We want to add a folding camera quadcopter with GPS to our hobby range, for people who want to film a walk or a beach day and carry the thing in a jacket pocket. It must hold its position by satellite, send live video to a phone, and let the pilot tilt the camera from level to straight down without the rotors shaking the picture. Ready to fly it has to stay under 250 g, because of the registration class. Folded it should fit in 150 x 100 x 60 mm. I want 0.41 hours in the air on one battery, just under 25 minutes, and at least twice its own weight in thrust so a breeze doesn't carry it off.

Customers must fold and unfold it by hand, with no tools, and the arms must stay where they're put. Same for changing the battery. It charges from the USB micro-B lead we already pack with our other toys. It's for dry days up to 40 °C. People land badly, so count on 5 N on any one corner.

It's a cheap product and we'll sell about 100,000 a year. We mould plastics and assemble small electronics ourselves; motors, cells and radio modules we buy. Our toolroom is slow on moulds with side slides, so keep those few. The assembly line is people with screwdrivers and a day's training.

The designer's answer:

## What the brief sets

I budget 230 g, so the craft weighs 2.26 N and each rotor carries 0.56 N in hover. I measure x from the centreline, y toward the tail and z from the ground.

The load cases are:
- hover for 0.41 h
- full thrust of at least 4.9 N, twice the weight at 250 g
- 5 N upward under one leg or foot
- 2 W of heat from the video radio at 40 °C

## Fitting four rotors into the box

A large rotor saves power. Four discs of 115 mm have 0.0416 m² and need 10.7 W in ideal hover. I allow 39 W in all, which puts the drive at about 30% efficiency after 3 W for electronics. With 90 mm rotors, ideal power rises to 13.7 W and the total to about 49 W: 20 minutes from the same cells.

| Choice | Options | Result |
|---|---|---|
| Folded arms | End to end at one level | 64 + 70 mm of arm and two 9.85 mm pod radii make 154 mm. Too long |
| | Side by side at one level | A 36 mm body, two 19.7 mm pods and two 10.2 mm arms make 96 mm. The last 4 mm must hold four gaps and the legs' overhang. Too tight |
| | **Two levels** | Front arms fold back above, rear arms fold forward below. Fits |
| Rotor | One-piece, 115 mm | From motors at y = 54 and -21 it reaches y = 111.5 and -78.5, so the craft is 190 mm long |
| | **Two hinged blades** | They fold along the arm |
| Supply | One cell voltage, 3.7 V | Peak current near 41 A |
| | **Two cells, 7.4 V** | Peak 20.6 A, at full thrust. Three poles for each polarity would carry 6.9 A each against a rating of 7 A, and one that takes more than its share could overheat beside the cells. So the battery connector has eight poles: 20.6 A / 4 = 5.2 A on each. That makes its plug 20.2 mm wide |

Folded, the craft measures 132.0 x 87.7 x 54.2 mm over legs, blades and blade bosses. The front arms swing 130° and the rear ones 105°. Open, the rotor circles clear each other by 11 mm or more. The front arms must open first, because their legs stand in the way of the rear ones.

## Body and battery

The battery slides in from the tail between the top shell and the main board. The chassis carries everything: battery bay, nose deck and rear hips in one moulding. A belly cover closes it below and carries the rear hinges' lower bearings.

Two 2,200 mAh cells hold 16.3 Wh. A tongue on the battery lid catches behind the shell's tail wall and is pressed down by thumb. The micro-B socket sits in the battery's tail, so it charges in or out of the craft.

The satellite patch lies under the crown. The compass sits in the nose tip, about 42 mm from the nearest battery lead. The video module has a 25 x 25 mm finned heat sink, with air slots above the camera.

## Arm hinges

Each arm root turns on two 5 mm journals about 10 mm apart. Landing on a front leg gives 5 N x 72.5 mm = 362 N mm, or 36 N on each journal. Between its lead-ins the lower one bears on about 5 x 1.8 mm, which is 4 MPa. I estimate about 8 MPa of bending in the slotted upper journal.

A sprung steel leaf presses its nose into one of two notches in the root. Over supports 16 and 10 mm from the nose, a 0.5 x 7 mm strip gives about 40 N/mm: 16 N in the notch and 36 N on the rim. That should hold 0.14 to 0.24 N m. The motor's reaction is at most 0.016 N m, so it can't fold an arm. The open notch lies 2° beyond the stop and keeps the arm against it.

The wires rise through the hinge on its axis, so folding twists them and doesn't stretch them. A sleeve anchors them on each side.

## Rotors and camera drive

| Axis | Needs | Has |
|---|---|---|
| Rotor | About 2 A in the windings in hover | 2.5 A steady; 5 A peak x 3.3 mN m/A = 16 mN m |
| Blade pivot | 42 N pull (0.9 g at 27 mm, 12,600 rpm) | M2 shoulder screw, class 10.9, 500 N preload |
| Camera tilt | Under 1.2 mN m (12 g at 10 mm) | 12 mN m geared motor |

The rotor turns directly on the motor, in two 1.5 x 4 x 2 mm ball bearings. A squeezed silicone sleeve on the tilt shaft slips at about 15 mN m, before the gears suffer.

The camera bracket hangs on four silicone bulbs. I estimate that it swings at about 35 and 60 Hz, below the rotors' 133 Hz in hover.

## Pieces and how we make them

| Pieces | Material | Process | What it asks of the shape |
|---|---|---|---|
| Chassis, belly cover, arms, arm covers, legs, feet, camera halves, bracket, cheek caps, button | ABS | Injection moulding | Thin walls, mostly 1.1 mm; draft; no slides |
| Top shell | ABS | Injection moulding | One slide, for the nose strip's recess |
| Battery case and lid | ABS V0 | Injection moulding, welded | Two slides for the case's end openings |
| Nose strip, lamp lenses | PC | Injection moulding | Simple partings |
| Faceplate | Acrylic | Injection moulding | Polished cavity, gate at the lower edge |
| Blades | PA6-GF30 | Injection moulding | Gate at the boss, so fibres run along the blade |
| Blade screws | 23MnB4 | Cold heading, thread rolling, hardening | Round steps and a socket |
| Detent leaves | 301 stainless | Stamping | Constant strip, wide bends |
| Dampers | Silicone | Rubber moulding | Thin bulb that stretches off its core |
| Main board | FR4 | Etching, reflow | Parts mainly toward the vents |
| Pads; lid patch | Foam; PC film | Die cutting | Flat, rounded corners |

At 100,000 a year, moulds pay for themselves on the housings, arms and blades. We buy motors, tilt drive, cells, pack module, camera, radio, receiver, compass, connectors and standard screws.

## Wiring, assembly and service

Each arm has three motor wires and two lamp wires on a keyed five-pole plug. Each front arm also carries an antenna lead. The rear bundles have a loop, so they can be plugged in while the belly cover hangs open.

1. Build the arms, camera, battery and board as units.
2. Hang the camera under the deck; fit front leaves, shims and arms, then the video module.
3. Screw on the top shell from below.
4. Fit the board, plug in all four arms, and close the belly cover with its rear arms.
5. Fit the front blades by hand of rotation (the rear arms already carry theirs), then slide in the battery.
6. Run up each craft in the lift jig.

For service, four screws open the belly and give access to the board and arm plugs.

## Check against the brief

| Target | Verdict |
|---|---|
| Under 250 g | Not yet shown. The mass budget is 230 g with the 2,200 mAh cells; larger cells must be weighed in |
| Folded 150 x 100 x 60 mm | Met with the 2,200 mAh cells: 132.0 x 87.7 x 54.2 mm. A longer battery must keep within the 18 mm left |
| 0.41 h | Missed. 16.3 Wh / 39 W = 0.42 h, but only by emptying the cells, with no landing reserve. Larger cells must supply one, sized once the hover power is measured, and they may lengthen the battery. If all 20 g left below 250 g went into cells, 90 g instead of 70 g, they would hold 21.0 Wh; at about 44 W, 0.41 h would leave at most 14% |
| Thrust twice the weight | To be tested. Estimate 1.4 N a rotor, 2.5 times at 230 g and 2.3 times at 250 g |
| Position hold, live video | To be tested; receiver, compass and radio are fitted |
| Tilt, level to straight down | Met: 0 to 90° |
| Steady picture | To be tested |
| 5 N on one corner | To be tested; hinge stresses of 4 and 8 MPa are low against about 40 MPa for ABS |
| Folding by hand, arms stay | To be tested; 2 to 4 N at the motor expected |
| Battery without tools, micro-B | Met by layout; latch force, estimated at 5 to 6 N, to be tested |
| 40 °C | To be tested. About 35 K of rise puts the heat sink near 75 °C |
| Few slides | Met: two plastic mouldings need them |
| Screwdriver assembly | To be tested: 52 screws, and two hands of blade that can be mixed up. A wrong blade could flip the craft at take-off, so I have each craft run up in an enclosed jig that measures every rotor's lift, and none is packed before all four pass. That adds a station to the line |
| Cheap | Not costed. Parts, moulds and line time must be priced before release |

These weak spots stay open:
- Beyond about 45° of tilt the camera reaches up to 1.6 mm below the feet. Firmware levels it before landing; otherwise the clutch slips or the rubber mounts are squeezed. The legs and feet must grow by 2 mm to clear it, which still folds to 56.2 mm; the model doesn't have this yet.
- The tilt motor has no encoder. Its angle is timed from the stop. The drift must be measured; if it spoils the framing, the shaft needs an angle sensor.
- The hinge's journals have 0.15 and about 0.2 mm of play and stand 10 mm apart. That allows up to 2.5 mm of slack at a rear motor, 70 mm away. If flight tests show that it shakes the craft, the bores must be made tighter.
- The wires twist through up to 130° at each fold. Their life must be tested.
- The vents are open, so this is a dry-weather craft. On a beach, sand can enter them and the motors: take-off from sand must be tried, and the vents may need gauze.

The model below still has the 2,200 mAh cells, and the lift jig has yet to be built. I won't release the craft for sale until both are settled, along with the weak spots and tests above.

design.py (build123d, millimetres) builds the pieces and their assembly, and ends with product, the parts list, where each made piece names the folder of its shop programs. Its other words: bodies: what moves as one, the first standing still; joins: how the copies of a body hold; joints: a tree, each at 0 in the pose drawn; after: joints that move first; holds_by: the pair that keeps a setting, or hand, or load; flexible: thin and springy; stops: copies that meet at the end of a range; cables: drawn only; order: each copy with the way it comes from, and how far; show: about six seconds of the product at work; comes_out: pulls right out; bends: pressed aside as the other moves; limbs: a latch, tab or flap that bends as part of its piece; yearly: how many are made in a year; spec: the ratings, loads, sizes and flows of such a product; drives: what moves each axis; tools: tool points with their payload; balances: it walks, flies, swims or balances. Part 1 of 3:

FILE: design.py
"""Folding GPS camera quadcopter, folded. The nose points to -y, and +x is the craft's left side."""
import functools
import math

from build123d import *


# Mouldings
WALL = 1.1
LEAN = math.tan(math.radians(1))  # usual draft
LEAN_BAY = math.tan(math.radians(0.6))  # draft of the battery, its bay, ribs and bosses
PLAY = 0.15
SIDES = (1, -1)

# Thread-forming screws: pilot, clearance hole, well for the head, boss
SMALL_PILOT, SMALL_CLEAR, SMALL_WELL, SMALL_BOSS = 1.1, 1.6, 3.0, 3.2
BODY_PILOT, BODY_CLEAR, BODY_WELL, BODY_BOSS = 1.35, 1.9, 3.6, 3.8
SCREW_L, SMALL_SCREW_L = 5, 4
TIP_ROOM = 0.6
NEST, NEST_PLAY = 0.7, 0.1  # each boss ends in a recess of the piece that is screwed to it, which locates the two
BODY_NEST_PLAY = 0.2  # the body's bosses lie far apart, and their mouldings shrink differently

# Top shell; plans are the +x half, as corners (x, y, radius)
CROWN_Z, CROWN_Y, CROWN_ALONG, CROWN_ACROSS = 48.6, 4, 620, 380
HOOD_PLAN = [(0, -65, 120), (23.5, -62.4, 0), (31, -41, 105), (31, 12, 0)]
SHOULDER_PLAN = [(40, -70, 0), (40, -17.5, 0), (15, 6.2, 0)]
BACK_PLAN = [(22.4, -14, 0), (19.4, 32, 200), (18.3, 53.5, 0), (0, 56, 90)]
EDGE_R, SHOULDER_R, EAR_R = 4.2, 0.8, 2.7
RIM_Z = 40
SKIRT_END, LINTEL_Z = -23.2, 42.2
SKIRT_LINE = [(-68, 38), (-61, 35.6), (-52, 34.3), (SKIRT_END, 31.9)]
BROW_LINE = [(21, 35, 0), (15.2, 39.2, 6)]  # lower edge of the nose, between its ears (x, z, radius)
STRIP_LINE = [(15.5, 40, 5), (20.2, 36.6, 1.8), (22.5, 37.6, 1.7), (22.5, 43.4, 3.1), (0, 44.3, 200)]
STRIP_DEPTH, STRIP_T = 0.9, 1.15
NOSE_WALL = 1.9
NOSE_SCREW = (23.5, -38)
TAB_SCREW, TAB_Z, TAB_W = (12.8, 24), 41.5, 5.8  # reached through belly, board and empty bay
GUIDE_X, GUIDE_Y = 12.5, [(-17, 17), (31, 54)]  # ribs over the battery
LEAD_IN = (1.4, 0.7)  # length and height of the bevels at the battery's nose and the bay's mouth

# Chassis
HULL_X = 18
HULL_Z = 13.2  # seam between chassis and belly cover
HULL_FRONT, HULL_TAIL = -32, 56.5
HULL_PLAN = [(21.6, HULL_FRONT, 2.4), (21.6, -27.8, 2.4), (HULL_X, -26, 1.2), (HULL_X, HULL_TAIL, 1.6)]
WALL_FRONT = -25.2  # above the deck the bay's walls begin here
BAY_FLOOR = 18.8
DECK_Z = 32.5  # floor of the nose and the shoulders
DECK_PLAN = [(0, -62.8, 118), (22.5, -60.3, 0.6), (29.6, -40.7, 100), (29.6, SKIRT_END + PLAY, 0), (31, SKIRT_END + PLAY, 0), (31, -6.8, 4), (22, 1, 1), (22, 2.8, 0.2)]
DECK_RAMP = [(-64, 40.6), (-50, DECK_Z)]
INTAKE_Y, INTAKE_SIZE = -56, (2, 7)  # slots in the ramp lead air along the heat sink and out at the shoulders
LEDGE_Y = (3.3, 34)  # closes the shell's rim along the waist
HIP_PLAN = [(15, 34.5, 0), (33, 42, 2.5), (33, 56, 2.5), (15, 56, 0)]
HIP_Z, HIP_WALL_Y = 25.3, 35
HINGE_PAD, HINGE_PAD_T = [(17.8, -25, 0), (28.8, -25, 1), (30.7, -14, 3), (30.7, -7, 3.7), (22, 0.5, 1), (17.8, 0.5, 0)], 2.2  # the deck is thicker under the front hinges
GUSSET, GUSSET_Y = [(17.8, 26), (28, 30.4), (28, 32), (17.8, 32)], (-19.5, -14, -5)
BLADE_WINDOW = (18.8, -21, -15.5)  # for the battery plug's blades: width, from, to
WIRE_WINDOW = (13.2, -30.1, -26.7)  # passes the plugs of the front arms and the nose
DECK_HOLE = (-19.2, -12.2, -47, -43.4)  # passes the camera's plugs
BAY_GUIDES, BAY_PLAY, BAY_RAMP = [(-13.6, -12.4), (26, 28.2), (46.4, 47.6)], 0.15, 5  # the middle one leads the battery past the tab's tower
BELLY_SCREWS = [(13.6, -27.9), (12.8, 52.6)]
BOARD_SCREWS = [(12.8, 0), (7.4, 24.5)]

# Belly cover below its front corners
BELLY_Z = 3.2
BELLY_FLOOR = BELLY_Z + WALL
BELLY_KNEE = 8.6
BELLY_KNEE_PLAN = [(17.3, -30.4, 1.6), (17.7, -28.2, 6), (17.8, -26.3, 12), (17.8, 56.3, 1.6)]
BELLY_FLOOR_PLAN = [(13.6, -23.5, 1.6), (15.2, -20.5, 1.6), (16.6, -12, 2), (17.6, 56.1, 1.6)]
VENT_X, VENT_Y, VENT_SIZE = (-10, -6, -2, 2, 6, 10), (-16, -8.5, -1, 6.5), (1.6, 5.5)
FLOW_AT, FLOW_WINDOW = (0, 24), 6
BELLY_LAMPS = [(0, 32), (0, 38)]
BARO_AT, BARO_SEAT, BARO_SEAT_D = (9, 14), 9.2, 4.6
BELLY_RIBS, BELLY_RIB_Z = (43.2, 46.2), 9  # carry the rear arms' bending from lug to lug

# Arm hinges
PIVOT_X, FRONT_PIVOT_Y, REAR_PIVOT_Y = 26.5, -9.5, 49
FRONT_FOLD, REAR_FOLD = 130, 105  # open, it spans 301 x 240 over the blades
# Each root turns on two journals 10 apart: the lower in the deck or the lug, the upper in a socket of the shell or the hip. 10 N on a leg loads each with 75 N and 16 MPa
JOURNAL_D, JOURNAL_BORE, LOWER_JOURNAL, UPPER_JOURNAL, JOURNAL_SOCKET = 5, 5.15, 2.2, 3, 7.4
ROOT_R, ROOT_ROOM_R, ROOT_H, ROOT_FLOOR = 4.8, 3.7, 6.7, 1.3
WIRE_WAY, WIRE_WAY_Z, FRONT_WAY_OUT, REAR_WAY_OUT = 2.6, 2.7, 225, 245  # open slots, so that the wires are laid in with their plug on
SHIM_D, SHIM_BORE, SHIM_T, END_PLAY = 7.5, 5.2, 0.3, 0.2
PIVOT_PILOT, PIVOT_SCREW_D, PIVOT_SCREW_L, PIVOT_FLANGE = 1.6, 2, 4, 7
LUG_Z, LUG_WALL_X = 6, 17.25
LUG_PLAN = [(16, 30.4, 0), (22, 30.4, 0.3), (22, 37.5, 1.5), (31.8, 46, 4), (32.4, 57.5, 1.5), (22, 61.5, 0.6), (17.3, 61.5, 0), (17.3, 55, 0), (16, 55, 0)]
NOTCH_FLANK, NOTCH_DEPTH, NOTCH_LEAD = 25, 0.5, 2  # the open notch lies 2 degrees past the stop, and so keeps the arm against it
# The leaf lies loose on two seats and gives 40 N a mm. With the journals' play taken up that is 16 N in a notch, and 36 N and 750 MPa on the rim;
# the arm lets go at 0.14 to 0.24 N m (friction 0.3 to 0.6), which is 2.2 to 3.8 N at the motor
LEAF_T, LEAF_H, LEAF_SEATS, LEAF_OVER = 0.5, 7, (-16, 10), 1  # the seats lie before and behind the nose
LEAF_X, LEAF_BEND_R, LEAF_FLANK, LEAF_PRELOAD = 20.4, 2, 30, 0.5
LEAF_NOSE = PIVOT_X - ROOT_R + NOTCH_DEPTH + LEAF_PRELOAD - LEAF_X - LEAF_T
LEAF_ENDS = (LEAF_SEATS[0] - LEAF_OVER, LEAF_SEATS[1] + LEAF_OVER)

# Motors: bought outrunners, size 1304
FRONT_MOTOR, REAR_MOTOR = (30, 54, 37.5), (31.5, -21, 6)  # the middle of the base
BELL_D, MOTOR_H, BELL_FOOT = 17.2, 11.4, 3.2
MOTOR_PCD, MOTOR_THREAD, THREAD_PITCH, BASE_T = 11, 1.6, 0.35, 2.2
STUD_D, STUD_PITCH, STUD_RELIEF, STUD_BOSS_D, STUD_BOSS_H = 2, 0.4, 0.6, 4, 2.8
SHAFT_D, BEARING_D, BEARING_W, BEARING_Z = 1.5, 4, 2, (0.8, 5.6)
STATOR_D, STACK_Z, TUBE_D = 13.2, (3.4, 7.4), 5.2
END_TURN, MAGNET_OVER = 0.7, 0.2  # beyond each end of the stack; the coils lie midway between the motor screws and the blade screws
POD_D, CUP_D, CUP_H, CUP_FLOOR = 19.7, 17.7, 4.8, 1.2
MOTOR_SEAT = 2.8  # screw heads below the base
MOTOR_CLEAR = 1.7  # close holes centre the bell in its cup
WIRE_SLOT, WIRE_SLOT_X = 4.4, 0.3
AIR_R, AIR_D = 6.4, 2.2  # the rotor's wash leaves the cup here

# Arms, as stations: inner edge (x, y), outer edge (x, y), underside, top
FRONT_ARM = [((22.3, FRONT_PIVOT_Y), (30.8, FRONT_PIVOT_Y), 33, 39.4), ((22.6, 1.8), (32.8, -2.4), 33, 39.4), ((22.8, 7.5), (33.6, 2), 33.9, 42.1), ((24.4, 50), (34.6, 50), 33.9, 42.1)]
REAR_ARM = [((22.3, REAR_PIVOT_Y), (30.8, REAR_PIVOT_Y), 6.5, 12.9), ((22.4, 40), (32.4, 41.5), 6.5, 12.9), ((22.8, 29), (33.2, 29), 4.9, 12.2), ((26.6, -17), (35.8, -17), 4.4, 10.6)]
FRONT_COVER_SCREWS, REAR_COVER_SCREWS = [(30.3, 12), (27.4, 37)], [(29.9, 26), (28.5, 2)]
ARM_WALL, ARM_KEEL, COVER_T, COVER_BEVEL, COVER_SKIN = 1.5, 1.3, 1.25, 0.7, 0.9
FRONT_POD_Z, REAR_POD_Z = 32.5, 4.1
FLANK_BEVEL = (1.2, 0.9)  # along the front cover's outer edge: width, height
COVER_DIMPLE = [(24.6, 0, 0.4), (29.6, -5.2, 0.4), (31.2, -2.6, 0.4)]
COVER_PANEL = [(24, 8.4, 0.4), (31.9, 4.5, 0.4), (32.7, 42, 0.4), (25.3, 42, 0.4)]

# Sleeves that anchor each arm's wires on both sides of its hinge
SLEEVE_D, SLEEVE_BORE, SLEEVE_L, SLEEVE_SEAT = 3, 2.4, 3, 3.1
SLEEVE_REACH, SLEEVE_RISE = 9.5, 3.9  # in the arm: from the pivot, and above the hinge's floor
FRONT_SLEEVE, REAR_SLEEVE = (8.4, -28.4, BAY_FLOOR + SLEEVE_L / 2), (17.8, 44, 15.6)

# Legs, in a frame turned about the motor: across from, to; outward from, to
LEG_TURN = -25
LEG_HEAD, LEG_HIP, LEG_TOE = (-4.4, 6.4, 6, 13.2), (-4.2, 6.2, 6.2, 13.1), (-3, 5.1, 6.9, 12.1)
LEG_HEAD_Z, LEG_R = 39, 1.2
LEG_POCKET_Z, LEG_SPIGOT = 11, 3.5
LID_T = 1.1
FOOT_D, FOOT_PLATE_Z = 7.6, 3
LENS_D, LENS_HOLE, LENS_FLANGE_D, LENS_FLANGE_T = 3.6, 3.8, 5, 1.0
LAMP_SIZE = (3.4, 3.4, 1.0)
ANTENNA_SIZE = (3.6, 0.6, 17)

# Blades, as stations: distance from the pivot, leading and trailing edge across, their heights, thickness
BLADE = [(1.6, -1.9, 1.7, 3.7, 1.5, 2.4), (4.5, -3.9, 2.9, 4.2, 1.2, 2.2), (8.5, -5.7, 4.4, 4.7, 0.8, 1.6), (16, -6.5, 6.6, 4.8, 0.2, 1.2),
         (27, -5.8, 7.4, 4.4, 0.1, 1.15), (40, -4.7, 6.1, 3.6, 0.5, 1.1), (49, -3.8, 4.1, 3, 1, 1.05), (53, -3.3, 2.9, 2.8, 1.3, 1.0)]
BLADE_EDGE_T, BLADE_CAMBER = 0.3, 0.045
BLADE_WALL, BLADE_BEVEL = 0.85, 1.0  # the section keeps the wall that the melt needs as far as the trailing edge's bevel
AEROFOIL = [(0, 0), (0.03, 0.5), (0.12, 0.85), (0.35, 1), (0.65, 0.85), (0.88, 0.42), (1, 0)]  # share of the chord, and fullness there
BLADE_PIVOT = 4.5
BOSS_D, BOSS_H, BLADE_BORE, BLADE_WELL, BLADE_EYE = 5.7, 5.25, 3.2, 4.2, 3.55
BLADE_LIFT = 0.05
BLADE_SWING = [[-1.8, 222.5], [-217, 1.8], [-229.5, 3.4], [-3.6, 208], [-221.5, 1.8], [-1.8, 218.5], [-1.8, 221.5], [-218.5, 1.8]]  # until each meets its fellow
# A blade pulls 42 N, 2.8 above the bell: its screw's shoulder stays shut from 210 N of preload, and is driven to 500 N (0.2 N m)
SHOULDER_D, SHOULDER_L, HEAD_D, HEAD_H, STUD_L, SOCKET_AF, SOCKET_DEPTH = 3, 3.7, 4, 1.3, 2.8, 1.5, 1.0

# Camera and its bracket
TILT_Y, TILT_Z, TILT_RANGE = -45.8, 17.6, 90
CAMERA_W, CAMERA_H, CAMERA_R = 23.4, 15.4, 6.2
CAMERA_FRONT, FACE_T = -16, 2  # from the tilt axis
TRUNNION_D, TRUNNION_BORE, TRUNNION_X = 5, 3, 13.7
CAMERA_SCREW = (7.6, -11.6)
LENS_BARREL, LENS_RING = 7.4, 9.8
SENSOR_Y, SENSOR_SIZE = -7.6, (12, 1, 10)
GEARBOX_X, GEARBOX_W, TILT_MOTOR_D, TILT_MOTOR_END = (1.5, 9.9), 6.4, 6, -7
TILT_SHAFT_D, TILT_SHAFT_END = 2, 17.7
CHEEK_X, CHEEK_R, CHEEK_EDGE = (12.4, 19), 6.7, 0.7
CHEEK_SCREW_Y = 4.1
SPLIT_SEAT = 1.7  # screw heads from the split of the camera and of the cheeks
CLUTCH_X, CLUTCH_D, CLUTCH_BORE, CLUTCH_SEAT = (15.3, 17.7), 4, 1.9, 3.7  # a squeezed sleeve lets the shaft slip at about 15 mN m, before the gears are hurt
DOG_R, DOG_T = 3.8, 1.2  # ends the tilt both ways
SEAT_PLAY = 0.1  # round the glued units inside
BRACKET_TOP, BRACKET_Y, ROOF_FRONT = 10, (-1.5, 12.2), -2.6
LEAD_SLIT = (-17.3, -11, -0.2, 1.4)  # the camera's leads are laid into it from the front, with their plugs on
DAMPERS = [(7.5, 0.2), (7.5, 9.2)]
DAMPER_D, DAMPER_WALL, DAMPER_SHOULDER, DAMPER_NECK, DAMPER_HEAD, DAMPER_HEAD_T = 6.6, 0.5, 3.8, 2.8, 4, 0.9
DAMPER_TAIL, DAMPER_THROAT = (1.4, 2.9), 2.2

# Boards and modules
BOARD_T, BOARD_Z, BOARD_X, BOARD_Y = 1.0, 13.4, 16, (-24.6, 46.5)
BOARD_R, BOARD_HOLE, DRIVER_HOLE, SOFT_T = 1, 2.0, 3.6, 0.5
PLUG_Y, PLUG_PINS, PLUG_PITCH, PLUG_HOLE = -22.9, 8, 2.5, 1.3
PLUG_X, PLUG_FACES, PLUG_TOP, PLUG_PLAY = 10.1, (-24.7, -19.9), 26.1, 0.2
ARM_SOCKET_X, ARM_SOCKET_Y = 9.6, (-13.8, 38.2)  # the middle of each socket's row of pads; its mouth faces the board's nearer end
ARM_SOCKET_SIZE, ARM_POLES, ARM_PITCH = (11.2, 5.4, 2.2), 5, 1.7
VIDEO_SOCKET, GPS_SOCKET, TILT_SOCKET, SOCKET_H = (0, -17.2), (0, -7.8), (11.2, 7), 4.3
BLADES_Z, BLADES_H, BLADES_T = 23.5, 3, 0.5
VIDEO_Y, VIDEO_Z, VIDEO_SIZE, VIDEO_SCREW_X = -39, 36.5, (28, 20, 0.8), 12
CAN_SIZE, TAPE_SIZE, GPS_SIZE, PATCH_SIZE = (17, 17, 1.6), (15, 15, 1), (21, 21, 0.8), (18, 18, 4)
GPS_Y, GPS_SEAT = CROWN_Y, 47.3  # the receiver hangs under the crown
GPS_Z = GPS_SEAT - TAPE_SIZE[2] - PATCH_SIZE[2] - GPS_SIZE[2]
COMPASS_Y, COMPASS_SEAT, COMPASS_SIZE = -59, 43.4, (8, 5, 1.6)  # in the nose, 42 from the nearest battery lead
SINK_Y, SINK_SIZE, SINK_BASE, SINK_FINS, SINK_FIN_T = -42.5, (25, 25, 5), 1, 9, 0.8  # with its 30 cm2 the module's 2 W make about 35 K
FOAM_SIZE, PAD_R = (8, 8, 3), 1  # the foam is drawn free: the barometer squeezes it by a quarter

# Battery
PACK_X, PACK_Y, PACK_Z = 16.5, (-19.6, 63.6), (BAY_FLOOR + 0.05, 39.85)
PACK_WALL = 1.0
GRIP_Y, GRIP_SIZE = (58, 59.7, 61.4), (0.9, 0.6)  # ribs under and beside its tail: width, height
CELL_SIZE, CELL_X, CELL_Y = (30, 68, 8.6), -0.25, 21.3  # 1.45 stay free above the cells, which may swell by 8%
MODULE_Y, MODULE_SIZE = 56.4, (29.6, 1, 18.6)
BUTTON_Z, BUTTON_D, USB_Z, GAUGE_Z, GAUGE_X = 28, 6, 35.2, 22.4, (-6, -2, 2, 6)
LATCH_W, LATCH_T, LATCH_TIP_T, LATCH_Y, LATCH_Z, LATCH_BARB, LATCH_SWING = 12, 2, 1.3, (42, 61.5), 40.8, 1.1, 6.5  # it lets go at 5 to 6 N
LATCH_RIB_X, LATCH_RIB_Y, LATCH_RIB_T = (-5, 0, 5), (20, 32), 1  # ribs brace its root on the lid: they rise from the first y to the second
LATCH_PLAY, THUMB_RIDGE, LATCH_WINDOW, GUARD_Y = 0.5, 0.3, 14, (55.8, 61.7)
CELL_PAD_SIZE, LID_PATCH_SIZE = (18, 16, 1), (18, 28.5, 0.25)
TAB_X, STRIP_X, STRIP_Z, STRIP_THICK = 11.2, (14.93, 15.22), (31.75, 33.25, 34.75, 36.25), 0.25  # the heights are those of each strip's four tails
SOCKET_X, SOCKET_L, SOCKET_TOP = 10.5, 3.5, BLADES_Z + 2.8
SWITCH_H, BUTTON_FLANGE, BUTTON_STEM = 3.4, 1.2, 1.2  # the flange stays 0.5 clear of the wall, and the face lies 0.4 deep in it


# Shapes that many pieces share

def both(half):
    """A whole plan from its +x half."""
    return half + [(-x, y, r) for x, y, r in reversed(half) if x]


def oblong(x0, x1, y0, y1, r=0):
    return [(x0, y0, r), (x1, y0, r), (x1, y1, r), (x0, y1, r)]


def outline(corners, inset=0, plane=Plane.XY):
    """A closed wire through corners (x, y, radius), moved inward by inset."""
    spots = [Vector(c[0], c[1]) for c in corners]
    hand = math.copysign(1, sum(a.cross(b).Z for a, b in zip(spots, spots[1:] + spots[:1])))
    bends = []
    for k, here in enumerate(spots):
        come, go = (here - spots[k - 1]).normalized(), (spots[(k + 1) % len(spots)] - here).normalized()
        turn = math.atan2(come.cross(go).Z, come.dot(go))
        left = Vector(0, 0, 1).cross(come + go).normalized()
        tip = here + left * (hand * inset / math.cos(turn / 2))
        radius = corners[k][2] if len(corners[k]) > 2 else 0
        if radius:
            radius = max(radius - inset * hand * math.copysign(1, turn), 0.15)
        run = radius * abs(math.tan(turn / 2))
        bends.append((tip - come * run, tip + left * math.copysign(radius / math.cos(turn / 2) - radius, turn), tip + go * run, radius))
    edges = []
    for bend, following in zip(bends, bends[1:] + bends[:1]):
        if bend[3]:
            edges.append(Edge.make_three_point_arc(*bend[:3]))
        edges.append(Edge.make_line(bend[2], following[0]))
    return plane * Wire(edges)


def prism(corners, start, end, inset=0, lean=0, plane=Plane.XY):
    """The plan drawn from start to end along the plane's normal; it narrows toward the end by lean."""
    first = outline(corners, inset, plane.offset(start))
    if not lean:
        return Solid.extrude(Face(first), plane.z_dir * (end - start))
    return Solid.make_loft([first, outline(corners, inset + lean * abs(end - start), plane.offset(end))], ruled=True)


def across(profile, x0=-60, x1=60):
    """A side profile (y, z) drawn along x."""
    return prism(profile, x0, x1, plane=Plane.YZ)


FRONTAL = Plane((0, 0, 0), x_dir=(1, 0, 0), z_dir=(0, -1, 0))


def along(profile, y0, y1, inset=0, lean=0):
    """A front profile (x, z) drawn from y0 to y1."""
    return prism(profile, -y0, -y1, inset, lean, FRONTAL)


def peg(x, y, start, end, d, lean=0, plane=Plane.XY):
    """A round boss or hole, d across at its start, narrowing toward its end by lean."""
    seat = Plane(plane.from_local_coords((x, y, start)), z_dir=plane.z_dir * math.copysign(1, end - start))
    length = abs(end - start)
    return Solid.make_cone(d / 2, d / 2 - lean * length, length, seat) if lean else Solid.make_cylinder(d / 2, length, seat)


def pilot_hole(x, y, start, end, d):
    """A drafted hole for a thread-forming screw, d across half-way down."""
    return peg(x, y, start, end, d + LEAN_BAY * abs(end - start), LEAN_BAY)


def pin(x, y, start, end, d, lean=0, lead=0.3):
    """A peg with a lead-in at its end."""
    with BuildPart() as stub:
        add(peg(x, y, start, end, d, lean))
        chamfer(stub.edges().group_by(Axis.Z)[-1 if end > start else 0], lead)
    return stub.part


def bore(x, y, mouth, end, d, lean=0, lead=0.3):
    """A hole with a lead-in at its mouth."""
    way = math.copysign(1, end - mouth)
    return peg(x, y, mouth, end, d, lean).fuse(peg(x, y, mouth - way * 0.1, mouth + way * (lead + 0.1), d + 2 * lead + 0.2, 1))


def nest(x, y, floor, way, boss, play=NEST_PLAY):
    """The recess for the end of a screw boss; it opens upward (1) or downward (-1)."""
    return bore(x, y, floor + way * NEST, floor, boss + play, lead=0.2)


def slot(centre, angle, length, width, start, end, lean=0):
    """A bar from the centre outward."""
    bar = prism(oblong(0, length, -width / 2, width / 2), start, end, 0, lean)
    return bar.moved(Pos(*centre) * Rot(0, 0, angle))


def block(x0, x1, y0, y1, z0, z1):
    (x0, x1), (y0, y1), (z0, z1) = sorted((x0, x1)), sorted((y0, y1)), sorted((z0, z1))
    return Solid.make_box(x1 - x0, y1 - y0, z1 - z0, Plane((x0, y0, z0)))


def pair(*solids):
    """Features of the +x side, and their mirror images."""
    return [*solids, *(s.mirror(Plane.YZ) for s in solids)]


def polar(centre, radius, angle):
    return centre[0] + radius * math.cos(math.radians(angle)), centre[1] + radius * math.sin(math.radians(angle))


def cut(*solids):
    for solid in solids:
        add(solid, mode=Mode.SUBTRACT)


def join(*solids):
    for solid in solids:
        add(solid)


def keep(solid):
    add(solid, mode=Mode.INTERSECT)


# Body

def crown(drop):
    """What lies under the shell's doubly curved top, lowered by drop."""
    sag = 40 ** 2 / (2 * CROWN_ACROSS)
    top = CROWN_Z - drop
    a, b = Vector(-40, CROWN_Y, top - sag), Vector(40, CROWN_Y, top - sag)
    c, d = Vector(40, CROWN_Y, 15), Vector(-40, CROWN_Y, 15)
    arch = Face(Wire([Edge.make_three_point_arc(a, (0, CROWN_Y, top), b), Edge.make_line(b, c), Edge.make_line(c, d), Edge.make_line(d, a)]))
    axis = Axis((0, CROWN_Y, CROWN_Z - CROWN_ALONG), (1, 0, 0))
    return Solid.revolve(arch.rotate(axis, -9), 19, axis)


@functools.cache
def shell_body(inset):
    """The top shell's outer form, or the room inside it: a wide hood and a narrow back under one crown."""
    parts = []
    for plan, sides in ((HOOD_PLAN, 22.5), (BACK_PLAN, 17.9)):
        with BuildPart() as form:
            add(prism(both(plan), 28, 52, inset - LEAN * (RIM_Z - 28), LEAN))
            keep(crown(inset))
            top = form.faces().filter_by(lambda f: f.center().Z > 44).sort_by(SortBy.AREA)[-1]
            fillet(top.edges().filter_by(lambda e: abs(e.center().X) > sides - inset), EDGE_R - inset)
            if plan is HOOD_PLAN:
                keep(prism(both(SHOULDER_PLAN), 27, 53, inset - LEAN * (RIM_Z - 27), LEAN))
                if not inset:
                    shoulders = form.faces().filter_by(GeomType.CYLINDER, reverse=True).filter_by(lambda f: abs(f.normal_at().X) > 0.6 and f.normal_at().Y > 0.6)
                    fillet([e for f in shoulders for e in f.edges() if e.center().Z > 30 and e.center().Y < SHOULDER_PLAN[-1][1] - 1], SHOULDER_R)
        parts.append(form.part)
    return parts[0].fuse(parts[1]).clean()


def behind_nose(depth):
    """All that lies more than depth behind the nose's bowed face."""
    (_, tip, bow), (x, y, _) = HOOD_PLAN[:2]
    plan = [(0, tip, bow), (2 * x, 2 * y - tip, 0), (2 * x, 70, 0)]
    return prism(both(plan), 26, 54, depth - LEAN * (RIM_Z - 26), LEAN)


def leaf_seats(y, floor):
    """A wall behind the detent leaf."""
    back, lip = HULL_X - 0.6, LEAF_X + LEAF_T + 0.25
    with BuildPart() as seats:
        add(prism(oblong(back, back + WALL + 0.05, y + LEAF_SEATS[0] - 0.5, y + LEAF_SEATS[1] + 0.5), floor - 0.5, floor + LEAF_H, 0.02, LEAN_BAY))
        for seat in LEAF_SEATS:
            near, end, far = (y + seat + math.copysign(s, seat) for s in (0, LEAF_OVER + 0.1, LEAF_OVER + 1.2))
            add(prism([(back, near), (LEAF_X, near), (LEAF_X, end), (lip + 0.4, end), (lip + 0.4, far), (back, far)], floor - 0.5, floor + LEAF_H, 0, LEAN_BAY))
            add(prism(oblong(lip, lip + 0.75, *sorted((near, far))), floor - 0.5, floor + 1.5))
    return seats.part


def lower_bearing(y, floor):
    """The bore for an arm's lower journal, and the room for the flange of its screw."""
    return [bore(PIVOT_X, y, floor, floor - LOWER_JOURNAL - 1, JOURNAL_BORE), peg(PIVOT_X, y, floor - LOWER_JOURNAL, floor - LOWER_JOURNAL - 1, PIVOT_FLANGE + 0.6)]


def upper_bearing(y, mouth, top, way_out):
    """The bore for an arm's upper journal, and the slot by which the wires leave it."""
    return [bore(PIVOT_X, y, mouth, top, JOURNAL_BORE + 0.05, LEAN_BAY, 0.4), slot((PIVOT_X, y), way_out, JOURNAL_SOCKET / 2 + 0.5, WIRE_WAY + 0.2, mouth - 1, top, LEAN_BAY)]


def ear_blend(grow=0):
    """What rounds the lower corner of the nose, and fades out along the skirt."""
    (x0, y0, _), (x1, y1, _) = HOOD_PLAN[1:3]
    x, z = x0 + 0.1 - grow, SKIRT_LINE[1][1] + 0.5 + grow
    corner = outline([(x - 6, z, 0), (x, z, EAR_R), (x, z + EAR_R + 0.5, 0), (x + 3, z + EAR_R + 0.5, 0), (x + 3, z - 3, 0), (x - 6, z - 3, 0)], 0, FRONTAL.offset(-y0))
    way = Vector((x1 - x0) / (y1 - y0) + 0.02, 1, -0.45)
    return Solid.extrude(Face(corner).moved(Location(way * -2)), way * 14)


def holder(y, size, seat, depth):
    """A frame under the crown that locates a board or a patch."""
    plan = oblong(-size[0] / 2, size[0] / 2, y - size[1] / 2, y + size[1] / 2)
    return prism(plan, seat - depth, 50, -PLAY - 1).cut(prism(plan, seat - depth - 1, seat, -PLAY))


@functools.cache
def make_top_shell():
    with BuildPart() as shell:
        add(shell_body(0))
        cut(shell_body(WALL) & behind_nose(NOSE_WALL))
        cut(across([*SKIRT_LINE, (SKIRT_END + 0.2, LINTEL_Z), (FRONT_PIVOT_Y, RIM_Z), (70, RIM_Z), (70, 20), (SKIRT_LINE[0][0], 20)]))  # skirt, and the openings for the arms
        cut(along(both([(BROW_LINE[0][0], 30, 0), *BROW_LINE]), -70, -59), *pair(ear_blend()))  # arch over the camera
        cut(along(both(STRIP_LINE), -70, -55).cut(behind_nose(STRIP_DEPTH)))  # recess for the nose strip
        keeper = FRONT_PIVOT_Y + LEAF_SEATS[0]
        inside = [pin(*NOSE_SCREW, 50, RIM_Z, BODY_BOSS + 0.2, LEAN_BAY, 0.2), pin(*TAB_SCREW, 50, TAB_Z + WALL, BODY_BOSS + 0.15, LEAN_BAY, 0.2),
                  prism(oblong(LEAF_X - 0.3, LEAF_X + 0.8, keeper + 0.2, keeper + 2.6), DECK_Z + LEAF_H + 0.2, 50, 0, -LEAN_BAY)]  # the last keeps a leaf down
        inside += [prism(oblong(GUIDE_X - 0.4, GUIDE_X + 0.4, y0, y1), RIM_Z + 0.05, 50, 0, -LEAN_BAY).cut(across([(y1 + 1, RIM_Z + 1.5), (y1 - BAY_RAMP, RIM_Z), (y1 + 1, RIM_Z)])) for y0, y1 in GUIDE_Y]
        holders = [holder(GPS_Y, PATCH_SIZE, GPS_SEAT, 2.8), holder(COMPASS_Y, COMPASS_SIZE, COMPASS_SEAT, 1).cut(tile((*(v - 1.2 for v in COMPASS_SIZE[:2]), 60)).moved(Pos(0, COMPASS_Y)))]
        join(*(feature & crown(WALL / 2) for feature in pair(*inside) + holders))
        socket = peg(PIVOT_X, FRONT_PIVOT_Y, RIM_Z, 50, JOURNAL_SOCKET, -LEAN_BAY).cut(*upper_bearing(FRONT_PIVOT_Y, RIM_Z, 51, FRONT_WAY_OUT))
        join(*pair(socket & shell_body(WALL / 2)))
        cut(*pair(upper_bearing(FRONT_PIVOT_Y, RIM_Z, RIM_Z + UPPER_JOURNAL + 0.3, FRONT_WAY_OUT)[0]))
        cut(*pair(pilot_hole(*NOSE_SCREW, RIM_Z - 0.2, RIM_Z + SCREW_L, BODY_PILOT), pilot_hole(*TAB_SCREW, TAB_Z + 0.8, TAB_Z + SCREW_L + 0.3, BODY_PILOT)))
        cut(block(-LATCH_W / 2 - 0.4, LATCH_W / 2 + 0.4, 52, 60, 38, LATCH_Z + LATCH_T + 0.1))  # the battery's latch catches behind this edge
        cut(block(-PACK_X - 0.4, PACK_X + 0.4, 53, 60, RIM_Z - 0.1, RIM_Z + LEAD_IN[1]).cut(prism(both(BACK_PLAN), RIM_Z - 0.2, RIM_Z + 1, 0.9, -1.1)))  # lead-in for the battery
    return shell.part


@functools.cache
def make_nose_strip():
    with BuildPart() as strip:
        add(along(both(STRIP_LINE), -70, -55, 0.1))
        keep(behind_nose(STRIP_DEPTH - STRIP_T - 0.03))
        cut(behind_nose(STRIP_DEPTH - 0.03))
    return strip.part


def hull(inset, top):
    """The chassis' wall, which opens upward."""
    return prism(both(HULL_PLAN), HULL_Z - bool(inset), top, inset + LEAN_BAY * bool(inset), -LEAN_BAY)


def hip(inset):
    with BuildPart() as form:
        add(prism(HIP_PLAN, HULL_Z - bool(inset), HIP_Z - inset, inset, 2 * LEAN))
        fillet(form.edges().group_by(Axis.Z)[-1].filter_by(lambda e: e.center().X > HULL_X), 1.5 - inset)
    return form.part


def under_deck(drop):
    """All that lies below the deck's top, lowered by drop."""
    return across([*((y, z - drop) for y, z in DECK_RAMP), (10, DECK_Z - drop), (10, 0), (DECK_RAMP[0][0], 0)])


def tab_window(top=TAB_Z):
    """The steel that forms the underside of a tab rises through the bay's floor."""
    x, y = TAB_SCREW
    return prism(oblong(x - TAB_W / 2 - 0.4, HULL_X - WALL + 0.05, y - TAB_W / 2 - 0.4, y + TAB_W / 2 + 0.4), BAY_FLOOR - 2, top, 0, LEAN_BAY)


def open_stop(pivot_y, stations, fold, floor, depth, height):
    """A wall against which the outer side of the opened arm bears."""
    edge = [Vector(outer) for _, outer, _, _ in stations]
    way = (edge[-1] - edge[0]).normalized()
    out = Vector(way.Y, -way.X) * math.copysign(depth, way.Y)
    edge[0] += (edge[1] - edge[0]) * 0.35
    return prism([(p.X, p.Y) for p in edge + [edge[-1] + out, edge[0] + out]], floor - 0.5, floor + height, -0.08, LEAN_BAY).rotate(Axis((PIVOT_X, pivot_y, 0), (0, 0, 1)), fold)


@functools.cache
def make_chassis():
    x, y = TAB_SCREW
    wall_top = HULL_X + LEAN_BAY * (RIM_Z - HULL_Z)
    with BuildPart() as chassis:
        add(hull(0, RIM_Z))
        cut(block(-40, 40, -40, WALL_FRONT, DECK_Z, 50))  # the nose lies open above the deck
        add((prism(both(DECK_PLAN), 29, 41) & under_deck(0)).cut(under_deck(WALL)))
        join(*pair(prism(HINGE_PAD, DECK_Z - 0.5, DECK_Z - HINGE_PAD_T, 0, 3 * LEAN)))
        add(prism(both(BACK_PLAN), RIM_Z - WALL, RIM_Z) & block(-30, 30, *LEDGE_Y, 30, 50))
        join(*pair(hip(0)))
        join(*pair(prism(oblong(17.5, wall_top + 0.1, WALL_FRONT, DECK_PLAN[-1][1] - 0.1), RIM_Z, DECK_Z - 0.5, 0, -LEAN_BAY) & block(17.5, 30, -40, LEDGE_Y[0], 0, 50),
                   prism(oblong(17.5, wall_top + 0.05, 30, 55.6), RIM_Z, HULL_Z, 0, -LEAN_BAY) & block(17.5, 30, HIP_WALL_Y, 70, 0, 50)))  # above deck and hips the wall's draft turns round
        join(*pair(leaf_seats(FRONT_PIVOT_Y, DECK_Z)))
        cut(hull(WALL, 50) & block(-40, 40, -40, 70, BAY_FLOOR, 51))  # battery bay
        cut(along(both([(HULL_X - WALL + 0.06, BAY_FLOOR, 0), (HULL_X - WALL + 0.3, 42, 0)]), 50, 60))  # its mouth at the tail
        cut(across([(HULL_TAIL - LEAD_IN[0], BAY_FLOOR + 0.05), (HULL_TAIL + 0.2, BAY_FLOOR + 0.05), (HULL_TAIL + 0.2, BAY_FLOOR - LEAD_IN[1])], -PACK_X - 0.3, PACK_X + 0.3))
        below = prism(both(HULL_PLAN), HULL_Z - 1, BAY_FLOOR - WALL, WALL - 0.06, LEAN_BAY)
        cut(below, *pair(hip(WALL) & prism(oblong(HULL_X + 0.05, 40, 30, 60), HULL_Z - 2, HIP_Z, 0, 1.2 * LEAN)))
        _, notch_y, notch_z = REAR_SLEEVE
        cut(*pair(peg(notch_y, notch_z, 15, 20, SLEEVE_SEAT, plane=Plane.YZ), block(15, 20, notch_y - SLEEVE_SEAT / 2, notch_y + SLEEVE_SEAT / 2, HULL_Z - 1, notch_z)))  # for the rear arms' wires
        for y0, y1 in BAY_GUIDES:  # ramped ribs that centre the battery
            face, wall = PACK_X + BAY_PLAY, HULL_X - WALL / 2
            join(*pair(prism([(face, y0), (face, y1), (wall, y1 + BAY_RAMP), (wall, y0)], RIM_Z - 0.5, BAY_FLOOR - 0.5, 0, -LEAN_BAY)))
        # Tabs and towers that the top shell is screwed to
        join(*pair(prism(oblong(x - TAB_W / 2, HULL_X + 0.1, y - TAB_W / 2, y + TAB_W / 2), RIM_Z - 1, TAB_Z + WALL, 0, LEAN), peg(x, y, TAB_Z, TAB_Z + WALL + NEST, BODY_BOSS + 1.6),
                   prism(oblong(HULL_X - WALL - 0.7, HULL_X - 0.3, y - TAB_W / 2 - 0.25, y + TAB_W / 2 + 0.25), BAY_FLOOR - 0.5, RIM_Z, 0, LEAN_BAY)))
        join(*pair(peg(*NOSE_SCREW, RIM_Z + NEST, DECK_Z - 0.5, BODY_WELL + 2, -LEAN_BAY)))
        cut(*pair(tab_window(), peg(x, y, 39, 45, BODY_CLEAR), peg(*NOSE_SCREW, RIM_Z - WALL, 30, BODY_WELL, -LEAN_BAY), peg(*NOSE_SCREW, 30, 45, BODY_CLEAR)))
        cut(*pair(nest(x, y, TAB_Z + WALL, 1, BODY_BOSS, BODY_NEST_PLAY), nest(*NOSE_SCREW, RIM_Z, 1, BODY_BOSS, BODY_NEST_PLAY)))
        # The front hinges' stops and bearings, the bumpers that the folded pods rest on, and the rear hinges' upper bearings
        join(*pair(open_stop(FRONT_PIVOT_Y, FRONT_ARM[:3], -FRONT_FOLD, DECK_Z, 2.4, 4.2) & prism(both(DECK_PLAN), 29, 41, 0.05)))
        join(*pair(prism(oblong(17.6, FRONT_MOTOR[0] - POD_D / 2, FRONT_MOTOR[1] - 0.7, FRONT_MOTOR[1] + 0.7), 37, HIP_Z - 0.5, 0, -LEAN_BAY)))
        join(*pair(*(along(GUSSET, rib - 1, rib + 1) & prism(oblong(10, 40, rib - 0.6, rib + 0.6), DECK_Z, 25, 0, LEAN_BAY) for rib in GUSSET_Y)))
        cut(*pair(lower_bearing(FRONT_PIVOT_Y, DECK_Z)[0]))
        pivot, mouth = (PIVOT_X, REAR_PIVOT_Y), HULL_Z + 0.1
        ribs = [slot(pivot, angle, 12, 0.8, mouth, HIP_Z - 0.5, -LEAN_BAY) & hip(WALL / 2) & block(HULL_X - 0.4, 40, 30, 60, 0, 30) for angle in (0, 90, 170)]
        join(*pair(peg(*pivot, mouth, HIP_Z - 0.5, JOURNAL_SOCKET, -LEAN_BAY), *ribs))
        cut(*pair(*upper_bearing(REAR_PIVOT_Y, mouth, HIP_Z - WALL, REAR_WAY_OUT)))
        # Bosses for the main board, the belly cover and the video module
        for spot in BOARD_SCREWS:
            join(*pair(peg(*spot, BOARD_Z + SOFT_T, BAY_FLOOR - 0.5, BODY_BOSS, -LEAN_BAY)))
            cut(*pair(pilot_hole(*spot, BOARD_Z, BOARD_Z - BOARD_T + SCREW_L + TIP_ROOM, BODY_PILOT)))
        for spot in BELLY_SCREWS:
            join(*pair(pin(*spot, BAY_FLOOR - 0.5, HULL_Z, BODY_BOSS + 0.1, LEAN_BAY, 0.2)))
            cut(*pair(pilot_hole(*spot, HULL_Z - 0.2, HULL_Z - WALL + SCREW_L + TIP_ROOM, BODY_PILOT)))
        join(*pair(peg(VIDEO_SCREW_X, VIDEO_Y, VIDEO_Z, DECK_Z - 0.5, SMALL_BOSS, -LEAN_BAY)))
        cut(*pair(peg(VIDEO_SCREW_X, VIDEO_Y, VIDEO_Z + 1, VIDEO_Z + VIDEO_SIZE[2] - SMALL_SCREW_L - TIP_ROOM, SMALL_PILOT)))
        # Ways for the battery plug, the leads and the dampers
        plug = oblong(-PLUG_X, PLUG_X, *PLUG_FACES)
        add(prism(plug, BAY_FLOOR - 0.5, PLUG_TOP, -PLUG_PLAY - WALL - 0.15, LEAN_BAY) & block(-20, 20, -40, PLUG_FACES[1], 0, 50))  # takes the battery's push off the board
        cut(prism(plug, BAY_FLOOR - 2, PLUG_TOP + 1, -PLUG_PLAY, -LEAN_BAY))
        for width, y0, y1 in (BLADE_WINDOW, WIRE_WINDOW):
            cut(prism(oblong(-width / 2, width / 2, y0, y1, 0.6), BAY_FLOOR - 2, BAY_FLOOR + 1))
        cut(prism(oblong(*DECK_HOLE, 1), 30, 34), *pair(*(bore(dx, TILT_Y + dy, DECK_Z - WALL, 34, DAMPER_NECK) for dx, dy in DAMPERS)))
        join(*pair(prism(oblong(11, 17.5, PACK_Y[0] - 1.3, PACK_Y[0] - 0.1), BAY_FLOOR - 0.5, BAY_FLOOR + 2.9, 0, LEAN_BAY)))  # the battery stops here
        sleeve, top = FRONT_SLEEVE[:2], BAY_FLOOR + SLEEVE_L
        join(*pair(block(sleeve[0], sleeve[0] + SLEEVE_SEAT / 2 + 0.8, HULL_FRONT + WALL / 2, PLUG_FACES[0] - 1, BAY_FLOOR - 0.5, top - 0.1)))  # open seats for the front arms' sleeves
        cut(*pair(peg(*sleeve, BAY_FLOOR - 2, top + 1, SLEEVE_SEAT), slot(sleeve, 180, 3, SLEEVE_SEAT, BAY_FLOOR - 2, top + 1)))
        with BuildSketch(Plane.XY.offset(DECK_Z)):
            with Locations(*((x, INTAKE_Y) for x in VENT_X)):
                RectangleRounded(*INTAKE_SIZE, 0.8)
        extrude(amount=RIM_Z - DECK_Z, mode=Mode.SUBTRACT)
    return chassis.part


def belly_form(inset):
    """The belly cover's outer form, or the room inside it."""
    levels = [(BELLY_FLOOR_PLAN, BELLY_Z + inset), (BELLY_KNEE_PLAN, BELLY_KNEE + inset / 2), (HULL_PLAN, HULL_Z + inset / 4)]
    return Solid.make_loft([outline(both(plan), inset, Plane.XY.offset(z)) for plan, z in levels], ruled=True)


def collar(spot, top, d):
    """A tube that stands on the belly's floor."""
    return peg(*spot, top, BELLY_FLOOR - 0.2, d, -LEAN_BAY).cut(peg(*spot, top, BELLY_FLOOR - 0.2, d - 2, LEAN_BAY))


@functools.cache
def make_belly_cover():
    with BuildPart() as belly:
        add(belly_form(0))
        join(*pair(prism(LUG_PLAN, BELLY_Z, LUG_Z), leaf_seats(REAR_PIVOT_Y, LUG_Z), open_stop(REAR_PIVOT_Y, REAR_ARM[:2], REAR_FOLD, LUG_Z, 3, 2.9) & prism(LUG_PLAN, 0, 20, 0.05)))
        join(*pair(prism(oblong(17.2, REAR_MOTOR[0] - POD_D / 2 + 0.02, REAR_MOTOR[1] - 0.7, REAR_MOTOR[1] + 0.7), HULL_Z, 9, 0, LEAN_BAY)))  # bumpers for the folded pods
        join(*pair(prism(both(HULL_PLAN), HULL_Z, LUG_Z - 0.5, -0.02, -LEAN_BAY) & block(LUG_WALL_X, 30, LUG_PLAN[0][1], 70, 0, 20)))  # above the lugs the wall's draft turns round
        cut(belly_form(WALL), *pair(*lower_bearing(REAR_PIVOT_Y, LUG_Z)))
        _, saddle_y, saddle_z = REAR_SLEEVE
        saddle = block(HULL_X - WALL + 0.05, HULL_X + 0.4, saddle_y - SLEEVE_SEAT / 2 + PLAY, saddle_y + SLEEVE_SEAT / 2 - PLAY, HULL_Z - 0.5, saddle_z - 1)
        join(*pair(saddle.cut(peg(saddle_y, saddle_z, 15, 20, SLEEVE_SEAT, plane=Plane.YZ))))  # carries a rear arm's sleeve into the chassis' notch
        join(*(prism(oblong(-HULL_X, HULL_X, rib - 0.5, rib + 0.5), BELLY_RIB_Z, BELLY_Z, 0, -LEAN_BAY) & belly_form(WALL / 2) for rib in BELLY_RIBS))
        for spot in BELLY_SCREWS:
            tower = peg(*spot, HULL_Z + NEST, BELLY_Z, BODY_WELL + 1.8, -LEAN_BAY)
            join(*pair(tower & belly_form(WALL / 2), tower & block(-40, 40, -40, 70, HULL_Z - WALL, 20)))
            cut(*pair(peg(*spot, HULL_Z - WALL, 0, BODY_WELL, -LEAN_BAY), peg(*spot, 10, 15, BODY_CLEAR), nest(*spot, HULL_Z, 1, BODY_BOSS, BODY_NEST_PLAY)))
        with BuildSketch(Plane.XY.offset(BELLY_Z - 1)):
            with Locations(*((x, y) for x in VENT_X for y in VENT_Y)):
                RectangleRounded(*VENT_SIZE, 0.5)
            with Locations(FLOW_AT):
                Circle(FLOW_WINDOW / 2)
            with Locations(*BELLY_LAMPS):
                Circle(LENS_HOLE / 2)
            with Locations(*((side * TAB_SCREW[0], TAB_SCREW[1]) for side in SIDES)):
                Circle(DRIVER_HOLE / 2 + 0.2)
        extrude(amount=WALL + 2, mode=Mode.SUBTRACT)
        add(collar(FLOW_AT, BELLY_FLOOR + 2.9, FLOW_WINDOW + 3))  # hood against the lamps' light
        add(collar(BARO_AT, BARO_SEAT, BARO_SEAT_D))  # holds the foam against the barometer
    return belly.part


# Arms

def beam(stations, inset=0, low=0, high=0):
    """An arm's trough up to the seam under its cover, or the room inside it."""
    wires = []
    for inner, outer, z0, z1 in stations:
        width = (Vector(outer) - Vector(inner)).length
        top, keel = z1 - COVER_T + high, ARM_KEEL - inset / 2
        lean = 2 * LEAN * (top - z0)
        section = [(inset + lean, z0 + inset + low, keel), (width - inset - lean, z0 + inset + low, keel), (width - inset, top), (inset, top)]
        wires.append(outline(section, 0, station_plane(inner, outer)))
    return Solid.make_loft(wires, ruled=True)


def station_plane(inner, outer):
    way = (Vector(outer) - Vector(inner)).normalized()
    return Plane((*inner, 0), x_dir=way, z_dir=way.cross(Vector(0, 0, 1)))


def slab(stations, section):
    """A strip along the arm; section(width) gives its corners across and above the arm's top."""
    wires = [outline([(s, z1 + dz) for s, dz in section((Vector(outer) - Vector(inner)).length)], 0, station_plane(inner, outer)) for inner, outer, _, z1 in stations]
    return Solid.make_loft(wires, ruled=True)


def arm_heights(stations, y):
    """Underside and top of an arm along its last, straight run."""
    (a, b, a0, a1), (c, d, c0, c1) = stations[-2:]
    t = (y - (a[1] + b[1]) / 2) / ((c[1] + d[1] - a[1] - b[1]) / 2)
    return a0 + t * (c0 - a0), a1 + t * (c1 - a1)


def cover_screw_seat(stations, y):
    return arm_heights(stations, y)[1] - COVER_SKIN - TIP_ROOM - SMALL_SCREW_L


def leg_plan(sizes, r=LEG_R):
    u0, u1, v0, v1 = sizes
    spots = [Vector(u, v).rotate(Axis.Z, LEG_TURN) for u, v, _ in oblong(u0, u1, v0, v1)]
    return [(FRONT_MOTOR[0] + p.X, FRONT_MOTOR[1] + p.Y, r) for p in spots]


def leg_form(upper, z1, lower, z0, inset=0):
    return Solid.make_loft([outline(leg_plan(lower), inset, Plane.XY.offset(z0)), outline(leg_plan(upper), inset, Plane.XY.offset(z1))], ruled=True)


def motor_screws(motor):
    return [polar(motor, MOTOR_PCD / 2, angle) for angle in (0, 120, 240)]


def wire_slot(motor, stations, width, z0, z1):
    """The notch through the cup's wall, toward the arm."""
    way = math.copysign(1, stations[0][0][1] - motor[1])
    return block(motor[0] + WIRE_SLOT_X - width / 2, motor[0] + WIRE_SLOT_X + width / 2, motor[1] + way * 6.5, motor[1] + way * 11.5, z0, z1)


def arm_sleeve(pivot_y, floor, motor):
    return PIVOT_X, pivot_y + math.copysign(SLEEVE_REACH, motor[1] - pivot_y), floor + SLEEVE_RISE


def pod(motor, bottom, grow=0):
    return peg(*motor[:2], motor[2] + CUP_H, bottom, POD_D + 2 * grow, LEAN_BAY)


def arm_root(pivot, floor, fold, heading):
    """A cored drum between two journals, with the detent's notches, folded and open."""
    root_z, notches = floor + SHIM_T, (180, 180 - fold - math.copysign(NOTCH_LEAD, fold))
    top, end = root_z + ROOT_H, floor - LOWER_JOURNAL - END_PLAY
    flank = math.radians(NOTCH_FLANK)
    apex = ROOT_R - NOTCH_DEPTH - (LEAF_BEND_R + LEAF_T) * (1 / math.cos(flank) - 1)  # the leaf's nose sinks NOTCH_DEPTH into the vee
    vee = [(apex, 0), *((apex + 3 * math.tan(flank), y) for y in (-3, 3))]
    notch, lead_in = prism(vee, top + 0.1, root_z, 0, -LEAN_BAY), prism(vee, root_z + 1.5, root_z - 0.1, 0, -0.45)
    with BuildPart() as root:
        add(peg(0, 0, top, root_z, 2 * ROOT_R, LEAN_BAY).moved(Pos(*pivot) * Rot(0, 0, heading)))
        for angle in notches:
            cut(*(tool.moved(Pos(*pivot) * Rot(0, 0, angle)) for tool in (notch, lead_in)))
        add(pin(*pivot, root_z + 0.5, end, JOURNAL_D))
    ribs = [slot(pivot, angle, ROOT_R, width, root_z, top + 1, LEAN_BAY) for angle, width in ((notches[0], 1.6), (notches[1], 1.6), (heading, WIRE_WAY + 2.2))]
    pockets = peg(*pivot, top + 0.1, root_z + ROOT_FLOOR, 2 * ROOT_ROOM_R, LEAN_BAY).cut(*ribs)
    return root.part, pockets, pin(*pivot, root_z + 1, top + UPPER_JOURNAL, JOURNAL_D + 0.12, LEAN_BAY, 0.4)

def arm(stations, pivot_y, floor, fold, motor, pod_z, screws):
    """The root, a trough for the wires and the cup for the motor, in the craft's coordinates."""
    pivot, way, end = (PIVOT_X, pivot_y), math.copysign(1, pivot_y - motor[1]), floor - LOWER_JOURNAL - END_PLAY
    root, pockets, upper_journal = arm_root(pivot, floor, fold, -90 * way)
    with BuildPart() as link:
        add(pod(motor, pod_z))
        fillet(link.edges().group_by(Axis.Z)[0], 0.5)
        join(beam(stations), root)
        if motor is FRONT_MOTOR:  # the leg's head stands beside the pod
            add(leg_form(LEG_HEAD, LEG_HEAD_Z, LEG_HIP, pod_z))
            add((leg_form(LEG_HIP, pod_z, LEG_TOE, 0, WALL + 0.1) & block(0, 60, 40, 80, pod_z - LEG_SPIGOT, pod_z)).cut(peg(*motor[:2], 0, pod_z, CUP_D - 0.2)))  # spigot for the leg
            cut(prism(leg_plan((LEG_HIP[0] + 2.35, LEG_HIP[1] - 2.35, 6, LEG_HIP[3] - 2.35)), pod_z - LEG_SPIGOT - 1, motor[2] - CUP_FLOOR, 0, LEAN_BAY))
        cut(beam(stations, ARM_WALL, high=3).cut(pod(motor, 0, -0.02), peg(*pivot, 60, 0, 2 * ROOT_R - 0.4 - 2 * LEAN_BAY * (60 - floor - ROOT_H), -LEAN_BAY)), pockets)
        add(upper_journal)
        wires = oblong(PIVOT_X - WIRE_WAY / 2, PIVOT_X + WIRE_WAY / 2, *sorted((pivot_y + way * WIRE_WAY / 2, pivot_y - way * (ROOT_R + 2))), WIRE_WAY / 2 - 0.1)
        cut(prism(wires, floor + WIRE_WAY_Z, floor + ROOT_H + UPPER_JOURNAL + 1, 0, -LEAN_BAY), pilot_hole(*pivot, end - 0.2, end + PIVOT_SCREW_L + TIP_ROOM, PIVOT_PILOT))
        x, y, z = arm_sleeve(pivot_y, floor, motor)
        add(prism(oblong(20, 36, y - 0.7, y + 0.7), z, floor, 0, -LEAN_BAY) & beam(stations, ARM_WALL / 2))  # saddle for the wires' sleeve
        cut(peg(x, z, -y - SLEEVE_L / 2, -y + SLEEVE_L / 2, SLEEVE_SEAT, plane=FRONTAL))
        cut(peg(*motor[:2], motor[2], motor[2] + CUP_H + 1, CUP_D - 0.1, -LEAN_BAY), peg(*motor[:2], motor[2] - CUP_FLOOR, pod_z - 1, CUP_D - 0.4, -LEAN_BAY))
        cut(wire_slot(motor, stations, WIRE_SLOT, motor[2] + 0.01, 60))
        for spot, d in [(motor[:2], 4.4), *((polar(motor, AIR_R, angle), AIR_D) for angle in (180, -60 * way)), *((s, MOTOR_CLEAR) for s in motor_screws(motor))]:
            cut(peg(*spot, motor[2] - 2, motor[2] + 1, d))
        cut(prism(oblong(motor[0] + 0.1, motor[0] + 2.7, *sorted((motor[1] + way * 3.6, motor[1] + way * 7.6)), 1), motor[2] - 2, motor[2] + 1))  # for the leads of lamp and antenna
        for spot in screws:  # wells for the cover's screws
            seat, underside = cover_screw_seat(stations, spot[1]), arm_heights(stations, spot[1])[0]
            add(peg(*spot, seat + 1 + NEST, underside + 0.5, SMALL_WELL + 1.7, -LEAN_BAY))
            cut(peg(*spot, seat, underside - 1, SMALL_WELL), peg(*spot, seat - 1, seat + 2, SMALL_CLEAR), nest(*spot, seat + 1, 1, SMALL_BOSS))
    return link.part


def arm_cover(stations, pivot_y, motor, screws):
    wide, high = FLANK_BEVEL if motor is FRONT_MOTOR else (COVER_BEVEL, COVER_BEVEL)
    with BuildPart() as cover:
        add(slab(stations, lambda w: [(0, -COVER_T), (w, -COVER_T), (w - 0.05, -high), (w - wide, 0), (COVER_BEVEL, 0), (0.05, -COVER_BEVEL)]))
        tongue = wire_slot(motor, stations, WIRE_SLOT - 0.3, 0, 60).cut(peg(*motor[:2], 0, 60, CUP_D + 0.1))
        cut(peg(*motor[:2], 0, 60, POD_D + 0.15).cut(tongue), peg(PIVOT_X, pivot_y, 0, 60, 2 * ROOT_R + 0.2))
        for spot in screws:
            seat, top = cover_screw_seat(stations, spot[1]), arm_heights(stations, spot[1])[1]
            add(peg(*spot, seat + 1, top - 0.5, SMALL_BOSS, -LEAN_BAY))
            cut(peg(*spot, seat, top - COVER_SKIN, SMALL_PILOT))
        if motor is FRONT_MOTOR:  # the polished panel and the dimple at the elbow
            cut(prism(COVER_PANEL, stations[-1][3] - 0.2, 50), prism(COVER_DIMPLE, stations[0][3] - 0.25, stations[0][3] + 0.3))
    return cover.part


def about_pivot(shape, pivot_y, side):
    """The piece with its origin on the hinge's axis; side -1 gives the right-hand one."""
    with BuildPart() as piece:
        add(shape.moved(Location((-PIVOT_X, -pivot_y, 0))))
        if side < 0:
            mirror(about=Plane.YZ, mode=Mode.REPLACE)
    return piece.part


@functools.cache
def make_front_arm(side=1):
    return about_pivot(front_arm(), FRONT_PIVOT_Y, side)


@functools.cache
def front_arm():
    return arm(FRONT_ARM, FRONT_PIVOT_Y, DECK_Z, -FRONT_FOLD, FRONT_MOTOR, FRONT_POD_Z, FRONT_COVER_SCREWS)


@functools.cache
def make_rear_arm(side=1):
    return about_pivot(rear_arm(), REAR_PIVOT_Y, side)


@functools.cache
def rear_arm():
    return arm(REAR_ARM, REAR_PIVOT_Y, LUG_Z, REAR_FOLD, REAR_MOTOR, REAR_POD_Z, REAR_COVER_SCREWS)


@functools.cache
def make_front_cover(side=1):
    return about_pivot(arm_cover(FRONT_ARM, FRONT_PIVOT_Y, FRONT_MOTOR, FRONT_COVER_SCREWS), FRONT_PIVOT_Y, side)


@functools.cache
def make_rear_cover(side=1):
    return about_pivot(arm_cover(REAR_ARM, REAR_PIVOT_Y, REAR_MOTOR, REAR_COVER_SCREWS), REAR_PIVOT_Y, side)


def screw_towers(motor, floor):
    """The motor's screws pass through these and the cup's floor."""
    for spot in motor_screws(motor):
        add(peg(*spot, motor[2] - CUP_FLOOR, floor + 0.5, BODY_WELL + 1.7, -LEAN_BAY))
        cut(peg(*spot, motor[2] - MOTOR_SEAT, floor - 1, BODY_WELL, -LEAN_BAY), peg(*spot, floor, motor[2], BODY_CLEAR))


@functools.cache
def make_leg(side=1):
    lid_z = FRONT_POD_Z - LID_T
    with BuildPart() as leg:
        add(peg(*FRONT_MOTOR[:2], FRONT_POD_Z, lid_z, POD_D - 1.2, 0.3))
        add(leg_form(LEG_HIP, FRONT_POD_Z, LEG_TOE, 0))
        form = leg_form(LEG_HIP, FRONT_POD_Z, LEG_TOE, 0, WALL)
        cut(form & block(0, 60, 40, 80, LEG_POCKET_Z, 50))  # room for the antenna
        cut(prism(leg_plan(LEG_TOE), -1, LEG_POCKET_Z - WALL, WALL, LEAN_BAY))  # cored from the sole
        screw_towers(FRONT_MOTOR, lid_z)
        cut(peg(*FRONT_MOTOR[:2], lid_z - 1, FRONT_POD_Z + 1, LENS_HOLE), *(peg(*polar(FRONT_MOTOR, AIR_R, angle), lid_z - 1, FRONT_POD_Z + 1, AIR_D) for angle in (180, -60)))
    return about_pivot(leg.part, FRONT_PIVOT_Y, side)


@functools.cache
def make_foot():
    motor = (0, 0, REAR_MOTOR[2])
    with BuildPart() as foot:
        add(peg(0, 0, REAR_POD_Z, FOOT_PLATE_Z, POD_D - 1.4, 1))
        add(peg(0, 0, FOOT_PLATE_Z + 0.5, 0, FOOT_D - 0.2, 3 * LEAN))
        fillet(foot.edges().group_by(Axis.Z)[0], 0.6)
        screw_towers(motor, FOOT_PLATE_Z)
        cut(peg(0, 0, WALL + 0.1, 6, LENS_FLANGE_D + 0.2, -LEAN_BAY), peg(0, 0, -1, 2, LENS_HOLE))
        cut(*(peg(*polar(motor, AIR_R - 0.3, angle), FOOT_PLATE_Z - 1, REAR_POD_Z + 1, AIR_D) for angle in (60, 180, -60)))
    return foot.part


@functools.cache
def make_lamp_lens():
    with BuildPart() as lens:
        add(peg(0, 0, 0, LENS_FLANGE_T, LENS_FLANGE_D))
        add(peg(0, 0, 0, -WALL, LENS_D))
        chamfer(lens.edges().group_by(Axis.Z)[0], 0.3)
    return lens.part


@functools.cache
def make_detent_leaf():
    """A strip with a vee nose at x = 0."""
    flank, outer, (fore, aft) = math.radians(LEAF_FLANK), LEAF_BEND_R + LEAF_T, LEAF_ENDS
    crest = LEAF_NOSE + outer * (1 / math.cos(flank) - 1)
    foot, slide = crest / math.tan(flank), LEAF_T * math.tan(flank / 2)
    profile = [(fore, 0, 0), (slide - foot, 0, outer), (0, crest + LEAF_T - LEAF_T / math.cos(flank), LEAF_BEND_R), (foot - slide, 0, outer), (aft, 0, 0),
               (aft, LEAF_T, 0), (foot, LEAF_T, LEAF_BEND_R), (0, crest + LEAF_T, outer), (-foot, LEAF_T, LEAF_BEND_R), (fore, LEAF_T, 0)]
    with BuildPart() as leaf:
        add(along(profile, -LEAF_H / 2, LEAF_H / 2))
    return leaf.part
